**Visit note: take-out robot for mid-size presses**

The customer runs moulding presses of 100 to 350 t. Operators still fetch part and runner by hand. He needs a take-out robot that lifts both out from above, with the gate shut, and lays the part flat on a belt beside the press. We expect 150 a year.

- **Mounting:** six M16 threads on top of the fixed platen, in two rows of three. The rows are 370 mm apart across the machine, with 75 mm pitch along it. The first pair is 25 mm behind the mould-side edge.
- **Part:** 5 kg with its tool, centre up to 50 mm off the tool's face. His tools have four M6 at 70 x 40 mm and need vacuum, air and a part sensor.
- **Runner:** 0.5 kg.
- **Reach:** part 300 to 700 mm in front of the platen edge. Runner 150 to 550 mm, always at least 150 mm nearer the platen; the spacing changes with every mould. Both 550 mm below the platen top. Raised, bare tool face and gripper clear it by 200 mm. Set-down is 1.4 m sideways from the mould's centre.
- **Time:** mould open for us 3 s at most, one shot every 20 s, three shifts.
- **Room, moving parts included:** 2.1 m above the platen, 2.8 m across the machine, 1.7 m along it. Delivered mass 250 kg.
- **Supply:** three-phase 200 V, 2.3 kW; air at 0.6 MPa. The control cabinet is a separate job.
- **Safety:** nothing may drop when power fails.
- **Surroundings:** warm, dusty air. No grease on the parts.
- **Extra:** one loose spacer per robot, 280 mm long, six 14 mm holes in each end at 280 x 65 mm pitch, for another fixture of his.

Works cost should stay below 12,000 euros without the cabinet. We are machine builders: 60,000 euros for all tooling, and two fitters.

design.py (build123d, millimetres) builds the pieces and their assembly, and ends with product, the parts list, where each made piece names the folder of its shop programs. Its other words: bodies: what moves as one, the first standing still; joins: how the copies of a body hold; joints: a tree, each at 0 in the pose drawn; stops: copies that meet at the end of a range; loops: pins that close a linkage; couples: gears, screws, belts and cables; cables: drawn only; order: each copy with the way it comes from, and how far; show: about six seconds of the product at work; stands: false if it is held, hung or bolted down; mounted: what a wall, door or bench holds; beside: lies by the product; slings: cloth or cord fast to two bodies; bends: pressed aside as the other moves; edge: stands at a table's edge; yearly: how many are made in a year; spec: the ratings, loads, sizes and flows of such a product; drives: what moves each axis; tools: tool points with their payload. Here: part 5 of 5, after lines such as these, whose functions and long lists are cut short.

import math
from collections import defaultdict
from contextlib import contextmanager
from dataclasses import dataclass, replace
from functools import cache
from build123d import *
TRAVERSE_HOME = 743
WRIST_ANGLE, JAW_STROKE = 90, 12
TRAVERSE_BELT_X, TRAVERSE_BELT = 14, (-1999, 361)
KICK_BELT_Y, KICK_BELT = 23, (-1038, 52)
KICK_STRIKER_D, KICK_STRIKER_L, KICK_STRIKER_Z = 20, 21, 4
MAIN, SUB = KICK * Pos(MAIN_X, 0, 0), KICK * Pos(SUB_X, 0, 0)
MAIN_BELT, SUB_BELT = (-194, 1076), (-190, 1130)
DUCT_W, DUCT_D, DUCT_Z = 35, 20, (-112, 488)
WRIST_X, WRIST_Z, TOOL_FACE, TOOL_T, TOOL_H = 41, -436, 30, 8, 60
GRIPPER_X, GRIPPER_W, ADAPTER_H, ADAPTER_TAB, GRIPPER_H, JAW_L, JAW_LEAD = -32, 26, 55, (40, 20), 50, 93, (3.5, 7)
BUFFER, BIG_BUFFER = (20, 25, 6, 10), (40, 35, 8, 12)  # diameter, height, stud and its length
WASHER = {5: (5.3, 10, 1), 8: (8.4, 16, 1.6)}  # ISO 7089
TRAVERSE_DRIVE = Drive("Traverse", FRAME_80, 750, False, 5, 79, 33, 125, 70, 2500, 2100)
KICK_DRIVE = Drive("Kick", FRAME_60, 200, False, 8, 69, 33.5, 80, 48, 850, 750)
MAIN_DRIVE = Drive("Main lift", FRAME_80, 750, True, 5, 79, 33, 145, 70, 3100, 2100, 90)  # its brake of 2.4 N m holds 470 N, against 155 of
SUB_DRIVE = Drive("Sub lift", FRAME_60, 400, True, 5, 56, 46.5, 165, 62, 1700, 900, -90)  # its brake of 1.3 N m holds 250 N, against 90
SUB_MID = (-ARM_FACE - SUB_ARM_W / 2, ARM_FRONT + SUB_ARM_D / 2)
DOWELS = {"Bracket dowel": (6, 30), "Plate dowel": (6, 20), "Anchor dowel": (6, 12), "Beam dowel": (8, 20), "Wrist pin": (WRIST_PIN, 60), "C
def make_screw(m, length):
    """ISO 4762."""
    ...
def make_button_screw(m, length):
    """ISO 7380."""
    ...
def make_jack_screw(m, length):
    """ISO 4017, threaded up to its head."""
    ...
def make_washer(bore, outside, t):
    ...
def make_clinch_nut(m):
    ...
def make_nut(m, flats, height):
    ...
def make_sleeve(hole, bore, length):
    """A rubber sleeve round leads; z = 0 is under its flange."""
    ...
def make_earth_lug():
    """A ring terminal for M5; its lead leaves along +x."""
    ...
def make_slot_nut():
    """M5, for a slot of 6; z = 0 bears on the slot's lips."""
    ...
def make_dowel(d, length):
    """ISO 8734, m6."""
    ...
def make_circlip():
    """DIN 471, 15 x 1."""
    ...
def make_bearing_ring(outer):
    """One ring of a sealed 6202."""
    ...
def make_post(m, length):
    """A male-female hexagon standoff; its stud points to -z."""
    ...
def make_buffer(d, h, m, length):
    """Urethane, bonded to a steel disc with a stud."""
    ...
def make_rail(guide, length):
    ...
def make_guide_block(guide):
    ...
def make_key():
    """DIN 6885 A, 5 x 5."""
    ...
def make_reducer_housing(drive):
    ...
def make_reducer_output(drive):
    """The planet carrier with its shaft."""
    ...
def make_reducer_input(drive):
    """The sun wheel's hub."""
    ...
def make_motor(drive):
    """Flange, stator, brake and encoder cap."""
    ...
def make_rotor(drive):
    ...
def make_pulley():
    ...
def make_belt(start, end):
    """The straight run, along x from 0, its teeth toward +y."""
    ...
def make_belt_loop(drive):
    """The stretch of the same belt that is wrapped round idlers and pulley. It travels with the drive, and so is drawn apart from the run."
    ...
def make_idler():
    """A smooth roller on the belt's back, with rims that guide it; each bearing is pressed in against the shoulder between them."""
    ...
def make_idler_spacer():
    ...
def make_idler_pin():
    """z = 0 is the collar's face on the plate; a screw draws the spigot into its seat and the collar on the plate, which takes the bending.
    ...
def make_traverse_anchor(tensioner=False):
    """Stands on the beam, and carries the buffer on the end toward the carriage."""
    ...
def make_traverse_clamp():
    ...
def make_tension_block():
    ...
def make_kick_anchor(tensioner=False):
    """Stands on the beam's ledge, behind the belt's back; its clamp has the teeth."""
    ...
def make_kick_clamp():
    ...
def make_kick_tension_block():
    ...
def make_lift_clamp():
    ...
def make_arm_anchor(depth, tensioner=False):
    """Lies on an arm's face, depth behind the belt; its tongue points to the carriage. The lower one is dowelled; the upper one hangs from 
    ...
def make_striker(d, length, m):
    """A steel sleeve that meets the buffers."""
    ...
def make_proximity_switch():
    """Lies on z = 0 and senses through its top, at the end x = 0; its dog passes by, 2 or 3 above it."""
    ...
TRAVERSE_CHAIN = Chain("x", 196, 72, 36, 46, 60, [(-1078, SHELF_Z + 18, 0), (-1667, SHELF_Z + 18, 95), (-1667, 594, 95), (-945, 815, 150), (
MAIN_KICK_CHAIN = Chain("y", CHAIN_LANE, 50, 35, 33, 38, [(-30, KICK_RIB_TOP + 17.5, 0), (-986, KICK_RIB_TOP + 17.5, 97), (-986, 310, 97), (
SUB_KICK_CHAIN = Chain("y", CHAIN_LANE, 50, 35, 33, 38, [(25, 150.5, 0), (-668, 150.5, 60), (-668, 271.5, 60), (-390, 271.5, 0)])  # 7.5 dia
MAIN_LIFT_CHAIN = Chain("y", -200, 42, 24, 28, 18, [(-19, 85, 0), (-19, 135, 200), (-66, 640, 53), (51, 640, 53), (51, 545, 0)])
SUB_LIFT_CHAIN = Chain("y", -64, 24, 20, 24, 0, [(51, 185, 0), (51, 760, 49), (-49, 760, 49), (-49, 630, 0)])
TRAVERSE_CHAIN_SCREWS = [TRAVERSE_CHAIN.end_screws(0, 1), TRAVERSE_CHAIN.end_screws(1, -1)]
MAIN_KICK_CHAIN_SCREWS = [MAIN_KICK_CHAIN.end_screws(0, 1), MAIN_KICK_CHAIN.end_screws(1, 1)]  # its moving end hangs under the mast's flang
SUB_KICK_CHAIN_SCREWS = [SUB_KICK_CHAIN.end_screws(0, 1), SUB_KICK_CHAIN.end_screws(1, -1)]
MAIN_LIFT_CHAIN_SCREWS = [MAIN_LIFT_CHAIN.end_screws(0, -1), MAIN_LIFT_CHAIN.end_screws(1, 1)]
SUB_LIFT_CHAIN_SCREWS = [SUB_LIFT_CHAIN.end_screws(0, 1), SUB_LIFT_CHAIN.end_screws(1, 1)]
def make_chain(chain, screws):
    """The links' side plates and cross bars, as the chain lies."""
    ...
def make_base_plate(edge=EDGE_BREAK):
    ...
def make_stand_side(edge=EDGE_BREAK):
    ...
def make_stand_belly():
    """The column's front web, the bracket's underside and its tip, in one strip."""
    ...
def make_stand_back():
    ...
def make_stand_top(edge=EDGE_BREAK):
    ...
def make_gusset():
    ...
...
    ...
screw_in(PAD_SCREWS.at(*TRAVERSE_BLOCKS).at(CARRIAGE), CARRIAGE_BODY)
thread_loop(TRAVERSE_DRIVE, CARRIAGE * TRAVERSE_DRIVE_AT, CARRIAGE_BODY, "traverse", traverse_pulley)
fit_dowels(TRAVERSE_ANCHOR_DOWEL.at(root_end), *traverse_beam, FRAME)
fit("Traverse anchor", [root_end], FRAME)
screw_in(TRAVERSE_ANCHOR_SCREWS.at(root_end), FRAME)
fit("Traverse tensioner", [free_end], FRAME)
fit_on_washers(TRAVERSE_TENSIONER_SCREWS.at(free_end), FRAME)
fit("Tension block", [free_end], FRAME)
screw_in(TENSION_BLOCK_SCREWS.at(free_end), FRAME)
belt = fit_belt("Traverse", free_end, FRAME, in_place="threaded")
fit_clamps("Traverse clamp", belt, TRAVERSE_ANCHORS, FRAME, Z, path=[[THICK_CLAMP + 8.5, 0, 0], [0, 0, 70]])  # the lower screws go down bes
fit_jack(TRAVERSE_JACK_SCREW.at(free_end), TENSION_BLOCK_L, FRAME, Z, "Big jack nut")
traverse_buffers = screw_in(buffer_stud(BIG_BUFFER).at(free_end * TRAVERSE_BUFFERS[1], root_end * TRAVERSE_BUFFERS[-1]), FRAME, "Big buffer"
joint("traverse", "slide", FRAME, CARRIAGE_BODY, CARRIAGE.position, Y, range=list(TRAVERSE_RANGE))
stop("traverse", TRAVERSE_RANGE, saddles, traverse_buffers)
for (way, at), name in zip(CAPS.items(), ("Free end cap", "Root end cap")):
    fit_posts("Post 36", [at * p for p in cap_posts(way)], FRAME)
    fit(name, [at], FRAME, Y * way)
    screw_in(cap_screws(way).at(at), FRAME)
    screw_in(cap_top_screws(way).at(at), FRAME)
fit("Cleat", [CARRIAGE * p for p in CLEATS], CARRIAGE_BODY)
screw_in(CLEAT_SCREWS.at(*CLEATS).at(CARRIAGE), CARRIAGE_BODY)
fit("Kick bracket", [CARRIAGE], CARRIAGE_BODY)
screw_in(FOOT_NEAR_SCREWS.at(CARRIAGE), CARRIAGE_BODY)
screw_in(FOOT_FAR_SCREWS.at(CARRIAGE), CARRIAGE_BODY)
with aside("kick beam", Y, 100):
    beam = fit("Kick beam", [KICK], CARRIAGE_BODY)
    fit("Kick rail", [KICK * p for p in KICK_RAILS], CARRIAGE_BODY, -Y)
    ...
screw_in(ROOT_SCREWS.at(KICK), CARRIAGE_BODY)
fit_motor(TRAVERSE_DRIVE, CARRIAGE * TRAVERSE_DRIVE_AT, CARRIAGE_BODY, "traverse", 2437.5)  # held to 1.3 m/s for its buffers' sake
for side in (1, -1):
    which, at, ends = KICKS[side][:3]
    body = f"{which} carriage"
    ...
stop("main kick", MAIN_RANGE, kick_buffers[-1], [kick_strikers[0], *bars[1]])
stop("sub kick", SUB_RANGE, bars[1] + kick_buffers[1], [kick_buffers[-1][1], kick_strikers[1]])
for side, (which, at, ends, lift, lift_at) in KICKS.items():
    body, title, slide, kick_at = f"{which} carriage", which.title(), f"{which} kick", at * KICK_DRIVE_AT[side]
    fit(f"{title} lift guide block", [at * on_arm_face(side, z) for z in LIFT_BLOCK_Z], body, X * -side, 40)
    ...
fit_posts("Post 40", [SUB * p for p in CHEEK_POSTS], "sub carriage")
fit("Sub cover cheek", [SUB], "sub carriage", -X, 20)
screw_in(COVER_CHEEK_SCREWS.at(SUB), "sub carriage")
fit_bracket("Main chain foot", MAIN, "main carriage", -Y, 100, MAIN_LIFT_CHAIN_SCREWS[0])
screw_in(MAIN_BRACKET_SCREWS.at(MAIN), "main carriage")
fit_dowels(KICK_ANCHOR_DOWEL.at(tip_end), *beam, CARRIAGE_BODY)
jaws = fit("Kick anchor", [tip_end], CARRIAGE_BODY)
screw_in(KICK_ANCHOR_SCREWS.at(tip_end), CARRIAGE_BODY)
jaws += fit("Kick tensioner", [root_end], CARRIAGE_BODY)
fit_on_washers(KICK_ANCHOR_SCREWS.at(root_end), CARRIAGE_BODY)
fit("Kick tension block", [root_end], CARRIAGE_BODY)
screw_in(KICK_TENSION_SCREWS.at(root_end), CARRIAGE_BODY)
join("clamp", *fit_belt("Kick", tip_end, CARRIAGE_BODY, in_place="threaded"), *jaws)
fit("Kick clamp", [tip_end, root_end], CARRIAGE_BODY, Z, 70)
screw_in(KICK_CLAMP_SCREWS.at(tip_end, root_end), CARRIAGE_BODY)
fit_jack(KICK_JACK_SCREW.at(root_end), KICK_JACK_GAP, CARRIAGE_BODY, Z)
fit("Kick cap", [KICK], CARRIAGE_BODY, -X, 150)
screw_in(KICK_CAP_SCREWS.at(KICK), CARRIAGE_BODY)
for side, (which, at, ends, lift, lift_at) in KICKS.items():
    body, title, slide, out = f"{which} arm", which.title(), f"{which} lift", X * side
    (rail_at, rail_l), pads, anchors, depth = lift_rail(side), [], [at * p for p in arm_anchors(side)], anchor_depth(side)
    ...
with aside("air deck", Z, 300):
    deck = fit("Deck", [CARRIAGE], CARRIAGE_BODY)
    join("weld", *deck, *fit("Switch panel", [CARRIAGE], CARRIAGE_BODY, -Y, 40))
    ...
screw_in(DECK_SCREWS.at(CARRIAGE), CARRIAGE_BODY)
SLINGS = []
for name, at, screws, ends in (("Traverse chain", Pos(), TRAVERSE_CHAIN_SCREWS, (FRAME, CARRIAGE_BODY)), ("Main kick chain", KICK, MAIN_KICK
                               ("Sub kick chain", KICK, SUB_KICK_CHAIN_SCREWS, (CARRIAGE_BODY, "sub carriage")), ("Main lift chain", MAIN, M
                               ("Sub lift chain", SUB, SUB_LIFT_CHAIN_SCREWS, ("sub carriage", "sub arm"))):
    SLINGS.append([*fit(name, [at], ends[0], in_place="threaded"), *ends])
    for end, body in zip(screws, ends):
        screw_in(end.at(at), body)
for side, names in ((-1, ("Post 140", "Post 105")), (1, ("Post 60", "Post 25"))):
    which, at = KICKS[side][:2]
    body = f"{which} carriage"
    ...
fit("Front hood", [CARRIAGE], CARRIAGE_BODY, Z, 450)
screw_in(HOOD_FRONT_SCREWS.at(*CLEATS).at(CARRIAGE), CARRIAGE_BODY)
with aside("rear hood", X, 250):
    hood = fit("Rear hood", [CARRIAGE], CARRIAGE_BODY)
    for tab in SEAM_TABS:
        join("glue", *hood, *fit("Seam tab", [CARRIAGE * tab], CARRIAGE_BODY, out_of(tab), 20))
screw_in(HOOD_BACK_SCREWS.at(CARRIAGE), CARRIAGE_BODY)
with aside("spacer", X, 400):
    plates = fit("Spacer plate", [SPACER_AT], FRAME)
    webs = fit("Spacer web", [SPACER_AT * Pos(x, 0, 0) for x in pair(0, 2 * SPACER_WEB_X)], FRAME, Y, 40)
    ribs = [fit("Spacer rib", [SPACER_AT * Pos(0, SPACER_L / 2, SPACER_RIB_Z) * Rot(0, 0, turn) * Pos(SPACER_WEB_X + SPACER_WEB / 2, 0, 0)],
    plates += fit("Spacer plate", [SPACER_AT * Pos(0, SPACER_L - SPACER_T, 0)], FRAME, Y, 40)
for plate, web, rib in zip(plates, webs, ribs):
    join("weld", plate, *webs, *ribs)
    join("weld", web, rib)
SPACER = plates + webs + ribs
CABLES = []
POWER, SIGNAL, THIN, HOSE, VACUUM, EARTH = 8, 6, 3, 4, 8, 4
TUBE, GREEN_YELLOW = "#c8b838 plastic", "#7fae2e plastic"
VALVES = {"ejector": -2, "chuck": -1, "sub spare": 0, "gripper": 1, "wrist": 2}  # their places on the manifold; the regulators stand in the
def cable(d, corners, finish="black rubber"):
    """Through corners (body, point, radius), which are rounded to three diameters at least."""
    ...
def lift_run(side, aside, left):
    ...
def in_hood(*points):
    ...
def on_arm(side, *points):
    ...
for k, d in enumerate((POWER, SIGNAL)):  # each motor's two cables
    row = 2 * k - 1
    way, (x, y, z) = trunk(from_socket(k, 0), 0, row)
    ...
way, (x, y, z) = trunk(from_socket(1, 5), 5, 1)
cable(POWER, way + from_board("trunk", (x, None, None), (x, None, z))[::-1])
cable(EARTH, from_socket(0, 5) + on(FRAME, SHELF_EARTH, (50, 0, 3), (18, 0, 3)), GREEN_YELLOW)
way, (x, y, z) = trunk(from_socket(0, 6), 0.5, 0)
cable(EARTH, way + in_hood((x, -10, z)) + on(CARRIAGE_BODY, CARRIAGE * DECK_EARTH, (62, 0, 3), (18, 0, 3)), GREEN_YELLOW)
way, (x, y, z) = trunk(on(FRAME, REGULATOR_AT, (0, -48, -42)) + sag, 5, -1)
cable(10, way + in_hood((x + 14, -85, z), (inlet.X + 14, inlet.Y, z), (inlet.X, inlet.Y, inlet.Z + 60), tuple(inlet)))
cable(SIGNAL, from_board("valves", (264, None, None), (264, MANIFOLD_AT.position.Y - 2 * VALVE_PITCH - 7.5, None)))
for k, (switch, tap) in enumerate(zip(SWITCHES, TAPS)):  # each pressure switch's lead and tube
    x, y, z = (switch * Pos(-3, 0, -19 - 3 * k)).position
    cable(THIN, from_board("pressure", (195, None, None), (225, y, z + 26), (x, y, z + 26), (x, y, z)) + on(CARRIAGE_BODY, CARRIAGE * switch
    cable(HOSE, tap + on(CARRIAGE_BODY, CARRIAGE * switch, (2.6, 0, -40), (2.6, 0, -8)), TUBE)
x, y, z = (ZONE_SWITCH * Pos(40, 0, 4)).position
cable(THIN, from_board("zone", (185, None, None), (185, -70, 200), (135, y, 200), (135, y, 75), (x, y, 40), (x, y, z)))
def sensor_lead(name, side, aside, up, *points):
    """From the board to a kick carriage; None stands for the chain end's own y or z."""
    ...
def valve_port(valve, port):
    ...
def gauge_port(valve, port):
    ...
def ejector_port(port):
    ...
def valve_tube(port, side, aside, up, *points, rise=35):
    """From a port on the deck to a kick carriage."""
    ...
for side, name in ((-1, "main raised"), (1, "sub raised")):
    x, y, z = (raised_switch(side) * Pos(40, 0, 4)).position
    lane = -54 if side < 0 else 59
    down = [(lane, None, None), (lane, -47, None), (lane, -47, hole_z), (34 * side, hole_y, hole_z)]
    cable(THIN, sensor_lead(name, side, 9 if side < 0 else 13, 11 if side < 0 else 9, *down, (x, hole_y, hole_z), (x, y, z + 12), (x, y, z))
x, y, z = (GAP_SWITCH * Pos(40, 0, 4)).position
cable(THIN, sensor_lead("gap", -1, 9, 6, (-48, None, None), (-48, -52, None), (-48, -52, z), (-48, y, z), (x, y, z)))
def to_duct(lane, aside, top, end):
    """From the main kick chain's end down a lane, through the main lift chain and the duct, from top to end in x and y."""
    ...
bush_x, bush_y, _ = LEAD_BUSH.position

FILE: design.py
for k, (name, switch) in enumerate(zip(("wrist down", "wrist up"), REED_SWITCHES)):
    x, y, z = (switch * Pos(13, 0, 2)).position
    beside_bush = (bush_x + 3.2 * k - 1.6, bush_y)
    before, after = to_duct(-104 + 4 * k, 3.5 * k - 16, (56 + 4 * k, -177), beside_bush)
    cable(THIN, sensor_lead(name, -1, 10 * k - 4, -11, *before) + after + on_arm(-1, (*beside_bush, BOX_BOTTOM - 25), (x, bush_y, BOX_BOTTOM - 65), (x, y, z + 15), (x, y, z)))
x, y, z = (PART_SOCKET * Pos(0, 0, -9)).position
before, after = to_duct(-96, -9, (52, -177), (x + 11, -177))
cable(THIN, sensor_lead("part", -1, 11, -11, *before) + after + on_arm(-1, (x + 11, -177, z), (x + 11, y, z), (x, y, z)))
x, y, z = (BOX_INLETS[0] * Pos(0, 0, VACUUM_FITTING_L)).position
before, after = to_duct(-80, 12.5, (x, y), (x, y))
cable(VACUUM, valve_tube(ejector_port(1), -1, -10, -5, *before, rise=60) + after + on_arm(-1, (x, y, z)), TUBE)
for k, (port, inlet) in enumerate(zip((gauge_port("chuck", 1), gauge_port("wrist", 1), valve_port("wrist", 0)), BOX_INLETS[:0:-1])):
    x, y, z = (inlet * Pos(0, 0, FITTING_L)).position
    in_duct = (52 + 4.2 * k, -183)
    before, after = to_duct(5 * k - 70, 4.5 * k - 5, in_duct, (in_duct[0] + 3 * k, -183))
    cable(HOSE, valve_tube(port, -1, 5 * k - 3, -5, *before) + after + on_arm(-1, (in_duct[0] + 3 * k, -183, DUCT_Z[0] - 6), (x, y, z + 6), (x, y, z)), TUBE)
for fitting, elbow, bow in ((BOX_FITTINGS[1], ELBOWS[1], []), (BOX_FITTINGS[2], ELBOWS[0], [(84, -186, -250)])):
    cable(HOSE, on_arm(-1, *[tuple((fitting * Pos(0, 0, z)).position) for z in (FITTING_L, 28)], *bow, *[tuple((elbow * Pos(x, 0, 11)).position) for x in (42 if bow else 30, 18)]))
for valve in VALVES:  # from each valve to its regulator, and from the first of these to the ejector
    (x, y, z), (gx, gy, gz) = valve_port(valve, 1), gauge_port(valve, 0)
    cable(HOSE, in_hood((x, y, z), (x, y, 132), (262, y, 132), (gx, gy, 132), (gx, gy, gz)), TUBE)
(gx, gy, gz), (x, y, z) = gauge_port("ejector", 1), ejector_port(0)
cable(HOSE, in_hood((gx, gy, gz), (gx, gy, 145), (x, y, 145), (x, y, z)), TUBE)
for k, port in enumerate((valve_port("gripper", 0), gauge_port("gripper", 1), valve_port("sub spare", 0), gauge_port("sub spare", 1))):
    run, (sx, sy, _), (ex, ey, ez) = lift_run(1, 7 * (k % 2) - 7.5, 7 * (k // 2) - 3.5)
    x, y = SUB_MID[0] + 3.5 * (2 * (k // 2) - 1), SUB_BACK + 7.5 + 7 * (k % 2)
    way = valve_tube(port, 1, 13 + 6 * (k % 2), 2.5 - 5 * (k // 2), (sx, None, None), (sx, -6 - 6 * (k % 2), None), (sx, -6 - 6 * (k % 2), 150), (sx, sy, 150)) + run + on_arm(1, (ex, ey, ez - 60), (x, y, ez - 120))
    if k < 2:
        tx, ty, tz = (GRIPPER_ELBOWS[k] * Pos(18, 0, 11)).position
        way += on_arm(1, (x, y, tz), (tx, y, tz), (tx, ty, tz))
    else:
        tx, ty, tz = (FOOT_FITTINGS[k - 2] * Pos(0, 0, FITTING_L)).position
        way += on_arm(1, (x, y, -105), (tx, y, -142), (tx, ty, -185), (tx, ty, tz))
    cable(HOSE, way, TUBE)
run, (sx, sy, _), (ex, ey, ez) = lift_run(1, 6, 0)
x, y, z = (GRIPPER_AT * GRIPPER_SWITCH * Pos(13, 0, 2)).position
in_clips = (SUB_MID[0], SUB_BACK + 11)
cable(THIN, sensor_lead("gripper shut", 1, 19, 9, (sx, None, None), (sx, -18, None), (sx, -18, 160), (sx, sy, 160)) + run + on_arm(1, (ex, ey, ez - 60), (*in_clips, ez - 120), (*in_clips, z + 40), (x, in_clips[1], z), (x, y, z)))

if __name__ == "__main__":
    assembly = Compound(children=[
        *[place * make_base_plate() for place in PLACES["Base plate"]],  # Base plate
        *[place * make_stand_belly() for place in PLACES["Stand belly"]],  # Stand belly
        *[place * make_stand_back() for place in PLACES["Stand back"]],  # Stand back
        *[place * make_stand_side() for place in PLACES["Stand side"]],  # Stand side
        *[place * make_gusset() for place in PLACES["Gusset"]],  # Gusset
        *[place * make_stand_top() for place in PLACES["Stand top"]],  # Stand top
        *[place * make_dowel(*DOWELS["Beam dowel"]) for place in PLACES["Beam dowel"]],  # Beam dowel
        *[place * make_traverse_beam() for place in PLACES["Traverse beam"]],  # Traverse beam
        *[place * make_slot_nut() for place in PLACES["Slot nut"]],  # Slot nut
        *[place * make_rail(*GUIDES["Traverse"][:2]) for place in PLACES["Traverse rail"]],  # Traverse rail
        *[place * make_guide_block(GUIDES["Traverse"][0]) for place in PLACES["Traverse guide block"]],  # Traverse guide block
        *[place * make_chain_shelf() for place in PLACES["Chain shelf"]],  # Chain shelf
        *[place * make_clinch_nut(4) for place in PLACES["Clinch nut M4"]],  # Clinch nut M4
        *[place * make_clinch_nut(5) for place in PLACES["Clinch nut M5"]],  # Clinch nut M5
        *[place * make_earth_lug() for place in PLACES["Earth lug"]],  # Earth lug
        *[place * make_washer(5.3, 10, 0.6) for place in PLACES["Toothed washer"]],  # Toothed washer
        *[place * make_regulator_bracket() for place in PLACES["Regulator bracket"]],  # Regulator bracket
        *[place * make_zone_dog() for place in PLACES["Zone dog"]],  # Zone dog
        *[place * make_socket(SOCKETS["Power"]) for place in PLACES["Power socket"]],  # Power socket
        *[place * make_backshell(SOCKETS["Power"]) for place in PLACES["Power backshell"]],  # Power backshell
        *[place * make_socket(SOCKETS["Signal"]) for place in PLACES["Signal socket"]],  # Signal socket
        *[place * make_backshell(SOCKETS["Signal"]) for place in PLACES["Signal backshell"]],  # Signal backshell
        *[place * make_regulator() for place in PLACES["Filter regulator"]],  # Filter regulator
        *[place * make_regulator_body() for place in PLACES["Regulator body"]],  # Regulator body
        *[place * make_regulator_nut() for place in PLACES["Regulator nut"]],  # Regulator nut
        *[place * make_carriage_plate() for place in PLACES["Carriage plate"]],  # Carriage plate
        *[place * make_dowel(*DOWELS["Bracket dowel"]) for place in PLACES["Bracket dowel"]],  # Bracket dowel
        *[place * make_block_pad() for place in PLACES["Block pad"]],  # Block pad
        *[place * make_reducer_output(TRAVERSE_DRIVE) for place in PLACES["Traverse reducer output"]],  # Traverse reducer output
        *[place * make_reducer_input(TRAVERSE_DRIVE) for place in PLACES["Traverse reducer input"]],  # Traverse reducer input
        *[place * make_reducer_housing(TRAVERSE_DRIVE) for place in PLACES["Traverse reducer"]],  # Traverse reducer
        *[place * make_key() for place in PLACES["Wide key"]],  # Wide key
        *[place * make_pulley() for place in PLACES["Wide pulley"]],  # Wide pulley
        *[place * make_washer(6.4, 22, 2) for place in PLACES["Pulley washer"]],  # Pulley washer
        *[place * make_idler() for place in PLACES["Wide idler"]],  # Wide idler
        *[place * make_bearing_ring(True) for place in PLACES["Bearing outer ring"]],  # Bearing outer ring
        *[place * make_bearing_ring(False) for place in PLACES["Bearing inner ring"]],  # Bearing inner ring
        *[place * make_idler_spacer() for place in PLACES["Wide idler spacer"]],  # Wide idler spacer
        *[place * make_idler_pin() for place in PLACES["Wide idler pin"]],  # Wide idler pin
        *[place * make_circlip() for place in PLACES["Circlip"]],  # Circlip
        *[place * make_washer(8.4, 24, 2) for place in PLACES["Pin washer"]],  # Pin washer
        *[place * make_zone_post() for place in PLACES["Zone post"]],  # Zone post
        *[place * make_proximity_switch() for place in PLACES["Proximity switch"]],  # Proximity switch
        *[place * make_sleeve(*SLEEVES["Plate sleeve"]) for place in PLACES["Plate sleeve"]],  # Plate sleeve
        *[place * make_belt_loop(TRAVERSE_DRIVE) for place in PLACES["Traverse belt loop"]],  # Traverse belt loop
        *[place * make_traverse_anchor() for place in PLACES["Traverse anchor"]],  # Traverse anchor
        *[place * make_traverse_anchor(tensioner=True) for place in PLACES["Traverse tensioner"]],  # Traverse tensioner
        *[place * make_washer(*WASHER[8]) for place in PLACES["Washer M8"]],  # Washer M8
        *[place * make_tension_block() for place in PLACES["Tension block"]],  # Tension block
        *[place * make_belt(*TRAVERSE_BELT) for place in PLACES["Traverse belt"]],  # Traverse belt
        *[place * make_traverse_clamp() for place in PLACES["Traverse clamp"]],  # Traverse clamp
        *[place * make_nut(*NUTS["Big jack nut"]) for place in PLACES["Big jack nut"]],  # Big jack nut
        *[place * make_jack_screw(8, 60) for place in PLACES["Jack screw M8x60"]],  # Jack screw M8x60
        *[place * make_buffer(*BIG_BUFFER) for place in PLACES["Big buffer"]],  # Big buffer
        *[place * make_post(*POSTS["Post 36"]) for place in PLACES["Post 36"]],  # Post 36
        *[place * make_beam_cap(-1) for place in PLACES["Free end cap"]],  # Free end cap
        *[place * make_beam_cap(1) for place in PLACES["Root end cap"]],  # Root end cap
        *[place * make_cleat() for place in PLACES["Cleat"]],  # Cleat
        *[place * make_kick_bracket() for place in PLACES["Kick bracket"]],  # Kick bracket
        *[place * make_kick_beam() for place in PLACES["Kick beam"]],  # Kick beam
        *[place * make_rail(*GUIDES["Kick"][:2]) for place in PLACES["Kick rail"]],  # Kick rail
        *[place * make_striker(KICK_STRIKER_D, KICK_STRIKER_L, KICK_STRIKER_SCREW.m) for place in PLACES["Kick striker"]],  # Kick striker
        *[place * make_edge_strip() for place in PLACES["Edge strip"]],  # Edge strip
        *[place * make_guide_block(GUIDES["Kick"][0]) for place in PLACES["Kick guide block"]],  # Kick guide block
        *[place * make_motor(TRAVERSE_DRIVE) for place in PLACES["Traverse motor"]],  # Traverse motor
        *[place * make_rotor(TRAVERSE_DRIVE) for place in PLACES["Traverse rotor"]],  # Traverse rotor
        *[place * make_kick_carriage(1) for place in PLACES["Sub carriage"]],  # Sub carriage
        *[place * make_sleeve(*SLEEVES["Web sleeve"]) for place in PLACES["Web sleeve"]],  # Web sleeve
        *[place * make_dowel(*DOWELS["Plate dowel"]) for place in PLACES["Plate dowel"]],  # Plate dowel
        *[place * make_buffer_bar() for place in PLACES["Buffer bar"]],  # Buffer bar
        *[place * make_buffer(*BUFFER) for place in PLACES["Buffer"]],  # Buffer
        *[place * make_post(*POSTS["Board post"]) for place in PLACES["Board post"]],  # Board post
        *[place * make_gap_dog() for place in PLACES["Gap dog"]],  # Gap dog
        *[place * make_kick_carriage(-1) for place in PLACES["Main carriage"]],  # Main carriage
        *[place * make_guide_block(GUIDES["Main lift"][0]) for place in PLACES["Main lift guide block"]],  # Main lift guide block
        *[place * make_lift_stop() for place in PLACES["Lift stop"]],  # Lift stop
        *[place * make_kick_drive_plate() for place in PLACES["Kick drive plate"]],  # Kick drive plate
        *[place * make_reducer_output(KICK_DRIVE) for place in PLACES["Kick reducer output"]],  # Kick reducer output
        *[place * make_reducer_input(KICK_DRIVE) for place in PLACES["Kick reducer input"]],  # Kick reducer input
        *[place * make_reducer_housing(KICK_DRIVE) for place in PLACES["Kick reducer"]],  # Kick reducer
        *[place * make_mast(-1) for place in PLACES["Main mast"]],  # Main mast
        *[place * make_mast_rib() for place in PLACES["Mast rib"]],  # Mast rib
        *[place * make_motor(KICK_DRIVE) for place in PLACES["Kick motor"]],  # Kick motor
        *[place * make_rotor(KICK_DRIVE) for place in PLACES["Kick rotor"]],  # Kick rotor
        *[place * make_belt_loop(KICK_DRIVE) for place in PLACES["Kick belt loop"]],  # Kick belt loop
        *[place * make_main_lift_plate() for place in PLACES["Main lift plate"]],  # Main lift plate
        *[place * make_reducer_output(MAIN_DRIVE) for place in PLACES["Main lift reducer output"]],  # Main lift reducer output
        *[place * make_reducer_input(MAIN_DRIVE) for place in PLACES["Main lift reducer input"]],  # Main lift reducer input
        *[place * make_reducer_housing(MAIN_DRIVE) for place in PLACES["Main lift reducer"]],  # Main lift reducer
        *[place * make_motor(MAIN_DRIVE) for place in PLACES["Main lift motor"]],  # Main lift motor
        *[place * make_rotor(MAIN_DRIVE) for place in PLACES["Main lift rotor"]],  # Main lift rotor
        *[place * make_guide_block(GUIDES["Sub lift"][0]) for place in PLACES["Sub lift guide block"]],  # Sub lift guide block
        *[place * make_mast(1) for place in PLACES["Sub mast"]],  # Sub mast
        *[place * make_sub_lift_plate() for place in PLACES["Sub lift plate"]],  # Sub lift plate
        *[place * make_reducer_output(SUB_DRIVE) for place in PLACES["Sub lift reducer output"]],  # Sub lift reducer output
        *[place * make_reducer_input(SUB_DRIVE) for place in PLACES["Sub lift reducer input"]],  # Sub lift reducer input
        *[place * make_reducer_housing(SUB_DRIVE) for place in PLACES["Sub lift reducer"]],  # Sub lift reducer
        *[place * make_motor(SUB_DRIVE) for place in PLACES["Sub lift motor"]],  # Sub lift motor
        *[place * make_rotor(SUB_DRIVE) for place in PLACES["Sub lift rotor"]],  # Sub lift rotor
        *[place * make_post(*POSTS["Post 40"]) for place in PLACES["Post 40"]],  # Post 40
        *[place * make_sub_cover_cheek() for place in PLACES["Sub cover cheek"]],  # Sub cover cheek
        *[place * make_main_chain_foot() for place in PLACES["Main chain foot"]],  # Main chain foot
        *[place * make_kick_anchor() for place in PLACES["Kick anchor"]],  # Kick anchor
        *[place * make_kick_anchor(tensioner=True) for place in PLACES["Kick tensioner"]],  # Kick tensioner
        *[place * make_washer(*WASHER[5]) for place in PLACES["Washer M5"]],  # Washer M5
        *[place * make_kick_tension_block() for place in PLACES["Kick tension block"]],  # Kick tension block
        *[place * make_belt(*KICK_BELT) for place in PLACES["Kick belt"]],  # Kick belt
        *[place * make_kick_clamp() for place in PLACES["Kick clamp"]],  # Kick clamp
        *[place * make_nut(*NUTS["Jack nut"]) for place in PLACES["Jack nut"]],  # Jack nut
        *[place * make_jack_screw(5, 40) for place in PLACES["Jack screw M5x40"]],  # Jack screw M5x40
        *[place * make_kick_cap() for place in PLACES["Kick cap"]],  # Kick cap
        *[place * make_arm(-1) for place in PLACES["Main arm"]],  # Main arm
        *[place * make_rail(*GUIDES["Main lift"][:2]) for place in PLACES["Main lift rail"]],  # Main lift rail
        *[place * make_arm_lug() for place in PLACES["Arm lug"]],  # Arm lug
        *[place * make_lift_pad() for place in PLACES["Lift pad"]],  # Lift pad
        *[place * make_dowel(*DOWELS["Anchor dowel"]) for place in PLACES["Anchor dowel"]],  # Anchor dowel
        *[place * make_arm_anchor(anchor_depth(-1)) for place in PLACES["Main anchor"]],  # Main anchor
        *[place * make_belt(*MAIN_BELT) for place in PLACES["Main lift belt"]],  # Main lift belt
        *[place * make_lift_clamp() for place in PLACES["Lift clamp"]],  # Lift clamp
        *[place * make_lift_dog() for place in PLACES["Lift dog"]],  # Lift dog
        *[place * make_main_chain_hanger() for place in PLACES["Main chain hanger"]],  # Main chain hanger
        *[place * make_duct() for place in PLACES["Duct"]],  # Duct
        *[place * make_hose_box() for place in PLACES["Hose box"]],  # Hose box
        *[place * make_sleeve(*SLEEVES["Box sleeve"]) for place in PLACES["Box sleeve"]],  # Box sleeve
        *[place * make_part_socket() for place in PLACES["Part socket"]],  # Part socket
        *[place * make_nut(8, 11, 3) for place in PLACES["Socket nut"]],  # Socket nut
        *[place * make_fitting() for place in PLACES["Fitting"]],  # Fitting
        *[place * make_vacuum_fitting() for place in PLACES["Vacuum fitting"]],  # Vacuum fitting
        *[place * make_wrist_hub() for place in PLACES["Wrist hub"]],  # Wrist hub
        *[place * make_tool_plate() for place in PLACES["Tool plate"]],  # Tool plate
        *[place * make_wrist_link() for place in PLACES["Wrist link"]],  # Wrist link
        *[place * make_dowel(*DOWELS["Crank pin"]) for place in PLACES["Crank pin"]],  # Crank pin
        *[place * make_dowel(*DOWELS["Wrist pin"]) for place in PLACES["Wrist pin"]],  # Wrist pin
        *[place * make_bush() for place in PLACES["Bush"]],  # Bush
        *[place * make_wrist_cheek() for place in PLACES["Wrist cheek"]],  # Wrist cheek
        *[place * make_wrist_head() for place in PLACES["Wrist head"]],  # Wrist head
        *[place * make_wrist_cylinder() for place in PLACES["Wrist cylinder"]],  # Wrist cylinder
        *[place * make_wrist_rod() for place in PLACES["Wrist rod"]],  # Wrist rod
        *[place * make_nut(*NUTS["Rod nut"]) for place in PLACES["Rod nut"]],  # Rod nut
        *[place * make_clevis() for place in PLACES["Clevis"]],  # Clevis
        *[place * make_elbow() for place in PLACES["Elbow"]],  # Elbow
        *[place * make_reed_switch() for place in PLACES["Reed switch"]],  # Reed switch
        *[place * make_dowel(*DOWELS["Clevis pin"]) for place in PLACES["Clevis pin"]],  # Clevis pin
        *[place * make_arm_cap(-1) for place in PLACES["Main arm cap"]],  # Main arm cap
        *[place * make_arm_anchor(anchor_depth(-1), tensioner=True) for place in PLACES["Main tensioner"]],  # Main tensioner
        *[place * make_belt_loop(MAIN_DRIVE) for place in PLACES["Main lift belt loop"]],  # Main lift belt loop
        *[place * make_arm(1) for place in PLACES["Sub arm"]],  # Sub arm
        *[place * make_rail(*GUIDES["Sub lift"][:2]) for place in PLACES["Sub lift rail"]],  # Sub lift rail
        *[place * make_arm_anchor(anchor_depth(1)) for place in PLACES["Sub anchor"]],  # Sub anchor
        *[place * make_belt(*SUB_BELT) for place in PLACES["Sub lift belt"]],  # Sub lift belt
        *[place * make_sub_chain_hanger() for place in PLACES["Sub chain hanger"]],  # Sub chain hanger
        *[place * make_gripper_adapter() for place in PLACES["Gripper adapter"]],  # Gripper adapter
        *[place * make_fitting_bracket() for place in PLACES["Fitting bracket"]],  # Fitting bracket
        *[place * make_union() for place in PLACES["Union"]],  # Union
        *[place * make_nut(8, 13, 4) for place in PLACES["Union nut"]],  # Union nut
        *[place * make_hose_clip() for place in PLACES["Hose clip"]],  # Hose clip
        *[place * make_gripper_body() for place in PLACES["Gripper body"]],  # Gripper body
        *[place * make_gripper_finger() for place in PLACES["Gripper finger"]],  # Gripper finger
        *[place * make_gripper_pinion() for place in PLACES["Gripper pinion"]],  # Gripper pinion
        *[place * make_jaw() for place in PLACES["Jaw"]],  # Jaw
        *[place * make_arm_cap(1) for place in PLACES["Sub arm cap"]],  # Sub arm cap
        *[place * make_arm_anchor(anchor_depth(1), tensioner=True) for place in PLACES["Sub tensioner"]],  # Sub tensioner
        *[place * make_belt_loop(SUB_DRIVE) for place in PLACES["Sub lift belt loop"]],  # Sub lift belt loop
        *[place * make_deck() for place in PLACES["Deck"]],  # Deck
        *[place * make_switch_panel() for place in PLACES["Switch panel"]],  # Switch panel
        *[place * make_pressure_switch() for place in PLACES["Pressure switch"]],  # Pressure switch
        *[place * make_gauge_regulator() for place in PLACES["Gauge regulator"]],  # Gauge regulator
        *[place * make_valve_manifold() for place in PLACES["Valve manifold"]],  # Valve manifold
        *[place * make_ejector() for place in PLACES["Ejector"]],  # Ejector
        *[place * make_chain_post() for place in PLACES["Chain post"]],  # Chain post
        *[place * make_junction_board() for place in PLACES["Junction board"]],  # Junction board
        *[place * make_chain(TRAVERSE_CHAIN, TRAVERSE_CHAIN_SCREWS) for place in PLACES["Traverse chain"]],  # Traverse chain
        *[place * make_chain(MAIN_KICK_CHAIN, MAIN_KICK_CHAIN_SCREWS) for place in PLACES["Main kick chain"]],  # Main kick chain
        *[place * make_chain(SUB_KICK_CHAIN, SUB_KICK_CHAIN_SCREWS) for place in PLACES["Sub kick chain"]],  # Sub kick chain
        *[place * make_chain(MAIN_LIFT_CHAIN, MAIN_LIFT_CHAIN_SCREWS) for place in PLACES["Main lift chain"]],  # Main lift chain
        *[place * make_chain(SUB_LIFT_CHAIN, SUB_LIFT_CHAIN_SCREWS) for place in PLACES["Sub lift chain"]],  # Sub lift chain
        *[place * make_post(*POSTS["Post 140"]) for place in PLACES["Post 140"]],  # Post 140
        *[place * make_post(*POSTS["Post 105"]) for place in PLACES["Post 105"]],  # Post 105
        *[place * make_main_cover() for place in PLACES["Main cover"]],  # Main cover
        *[place * make_post(*POSTS["Post 60"]) for place in PLACES["Post 60"]],  # Post 60
        *[place * make_post(*POSTS["Post 25"]) for place in PLACES["Post 25"]],  # Post 25
        *[place * make_sub_cover() for place in PLACES["Sub cover"]],  # Sub cover
        *[place * make_front_hood() for place in PLACES["Front hood"]],  # Front hood
        *[place * make_rear_hood() for place in PLACES["Rear hood"]],  # Rear hood
        *[place * make_seam_tab() for place in PLACES["Seam tab"]],  # Seam tab
        *[place * make_spacer_plate() for place in PLACES["Spacer plate"]],  # Spacer plate
        *[place * make_spacer_web() for place in PLACES["Spacer web"]],  # Spacer web
        *[place * make_spacer_rib() for place in PLACES["Spacer rib"]],  # Spacer rib
        *[place * make_button_screw(3, 8) for place in PLACES["Button screw M3x8"]],  # Button screw M3x8
        *[place * make_button_screw(3, 12) for place in PLACES["Button screw M3x12"]],  # Button screw M3x12
        *[place * make_button_screw(4, 6) for place in PLACES["Button screw M4x6"]],  # Button screw M4x6
        *[place * make_button_screw(4, 8) for place in PLACES["Button screw M4x8"]],  # Button screw M4x8
        *[place * make_button_screw(4, 10) for place in PLACES["Button screw M4x10"]],  # Button screw M4x10
        *[place * make_button_screw(4, 12) for place in PLACES["Button screw M4x12"]],  # Button screw M4x12
        *[place * make_button_screw(5, 8) for place in PLACES["Button screw M5x8"]],  # Button screw M5x8
        *[place * make_button_screw(5, 10) for place in PLACES["Button screw M5x10"]],  # Button screw M5x10
        *[place * make_button_screw(5, 12) for place in PLACES["Button screw M5x12"]],  # Button screw M5x12
        *[place * make_button_screw(5, 20) for place in PLACES["Button screw M5x20"]],  # Button screw M5x20

        *[place * make_button_screw(5, 25) for place in PLACES["Button screw M5x25"]],  # Button screw M5x25
        *[place * make_button_screw(6, 12) for place in PLACES["Button screw M6x12"]],  # Button screw M6x12
        *[place * make_button_screw(6, 20) for place in PLACES["Button screw M6x20"]],  # Button screw M6x20
        *[place * make_button_screw(6, 25) for place in PLACES["Button screw M6x25"]],  # Button screw M6x25
        *[place * make_button_screw(8, 12) for place in PLACES["Button screw M8x12"]],  # Button screw M8x12
        *[place * make_screw(3, 10) for place in PLACES["Screw M3x10"]],  # Screw M3x10
        *[place * make_screw(4, 10) for place in PLACES["Screw M4x10"]],  # Screw M4x10
        *[place * make_screw(4, 16) for place in PLACES["Screw M4x16"]],  # Screw M4x16
        *[place * make_screw(4, 20) for place in PLACES["Screw M4x20"]],  # Screw M4x20
        *[place * make_screw(4, 25) for place in PLACES["Screw M4x25"]],  # Screw M4x25
        *[place * make_screw(4, 30) for place in PLACES["Screw M4x30"]],  # Screw M4x30
        *[place * make_screw(4, 40) for place in PLACES["Screw M4x40"]],  # Screw M4x40
        *[place * make_screw(5, 10) for place in PLACES["Screw M5x10"]],  # Screw M5x10
        *[place * make_screw(5, 12) for place in PLACES["Screw M5x12"]],  # Screw M5x12
        *[place * make_screw(5, 16) for place in PLACES["Screw M5x16"]],  # Screw M5x16
        *[place * make_screw(5, 20) for place in PLACES["Screw M5x20"]],  # Screw M5x20
        *[place * make_screw(5, 25) for place in PLACES["Screw M5x25"]],  # Screw M5x25
        *[place * make_screw(5, 40) for place in PLACES["Screw M5x40"]],  # Screw M5x40
        *[place * make_screw(5, 120) for place in PLACES["Screw M5x120"]],  # Screw M5x120
        *[place * make_screw(6, 16) for place in PLACES["Screw M6x16"]],  # Screw M6x16
        *[place * make_screw(6, 25) for place in PLACES["Screw M6x25"]],  # Screw M6x25
        *[place * make_screw(6, 35) for place in PLACES["Screw M6x35"]],  # Screw M6x35
        *[place * make_screw(8, 20) for place in PLACES["Screw M8x20"]],  # Screw M8x20
        *[place * make_screw(8, 25) for place in PLACES["Screw M8x25"]],  # Screw M8x25
        *[place * make_screw(8, 30) for place in PLACES["Screw M8x30"]],  # Screw M8x30
        *[place * make_screw(8, 40) for place in PLACES["Screw M8x40"]],  # Screw M8x40
        *[place * make_screw(8, 50) for place in PLACES["Screw M8x50"]],  # Screw M8x50
    ])

product = {
    "name": "Five-axis take-out robot",
    "yearly": 150,
    "pieces": PIECES,
    "bodies": dict(BODIES),
    "joins": JOINS,
    "joints": JOINTS,
    "stops": STOPS,
    "loops": [{"between": ["wrist link", "wrist"], "at": list((MAIN * CRANK_PIN).position), "axis": [0, -1, 0]}],
    "couples": COUPLES,
    "drives": DRIVES,
    "tools": [{"on": "Tool plate-1", "at": list((MAIN * PIVOT * Pos(-TOOL_FACE, 0, 0)).position), "payload_kg": 5},
              {"on": "Jaw-1", "at": list((SUB * GRIPPER_AT * Pos(0, JAW_STROKE, 18 - GRIPPER_H - JAW_L)).position), "payload_kg": 0.5}],
    "slings": SLINGS,
    "bends": BENDS,
    "cables": CABLES,
    "order": STEPS[0],
    "stands": False,
    "mounted": ["Base plate-1"],
    "beside": SPACER,
    "edge": [-1, 0, 150],  # the platen's edge; the arms go down into the mould beyond it
    "show": [
        {"move": {"traverse": TRAVERSE_HOME}, "seconds": 1.2},
        {"move": {"main lift": 800, "sub lift": 850}, "seconds": 0.8},
        {"move": {"main kick": -150, "sub kick": -100}, "seconds": 0.5},
        {"move": {"jaw": JAW_STROKE}, "seconds": 0.2},
        {"move": {"main kick": 0, "sub kick": 60}, "seconds": 0.5},
        {"move": {"main lift": 0, "sub lift": 0}, "seconds": 0.8},
        {"move": {"traverse": 0, "wrist": WRIST_ANGLE}, "seconds": 1.2},
        {"move": {"main lift": 500, "jaw": 0}, "seconds": 0.6},
        {"move": {"main lift": 0, "wrist": 0, "sub kick": 0}, "seconds": 0.7},
    ],
    "spec": {"grams": 222000, "size": [None, None, 1850], "volts": 200, "watts": 2300,
             "flows": [{"of": "air", "bar": 6, "in": list((MAIN * inlet * Pos(0, 0, 15)).position), "out": list((MAIN * outlet * Pos(0, 0, 15)).position), "bore": bore}
                       for inlet, outlet, bore in zip(BOX_INLETS, BOX_FITTINGS, (5.4, 2.4, 2.4, 2.4))]},
}
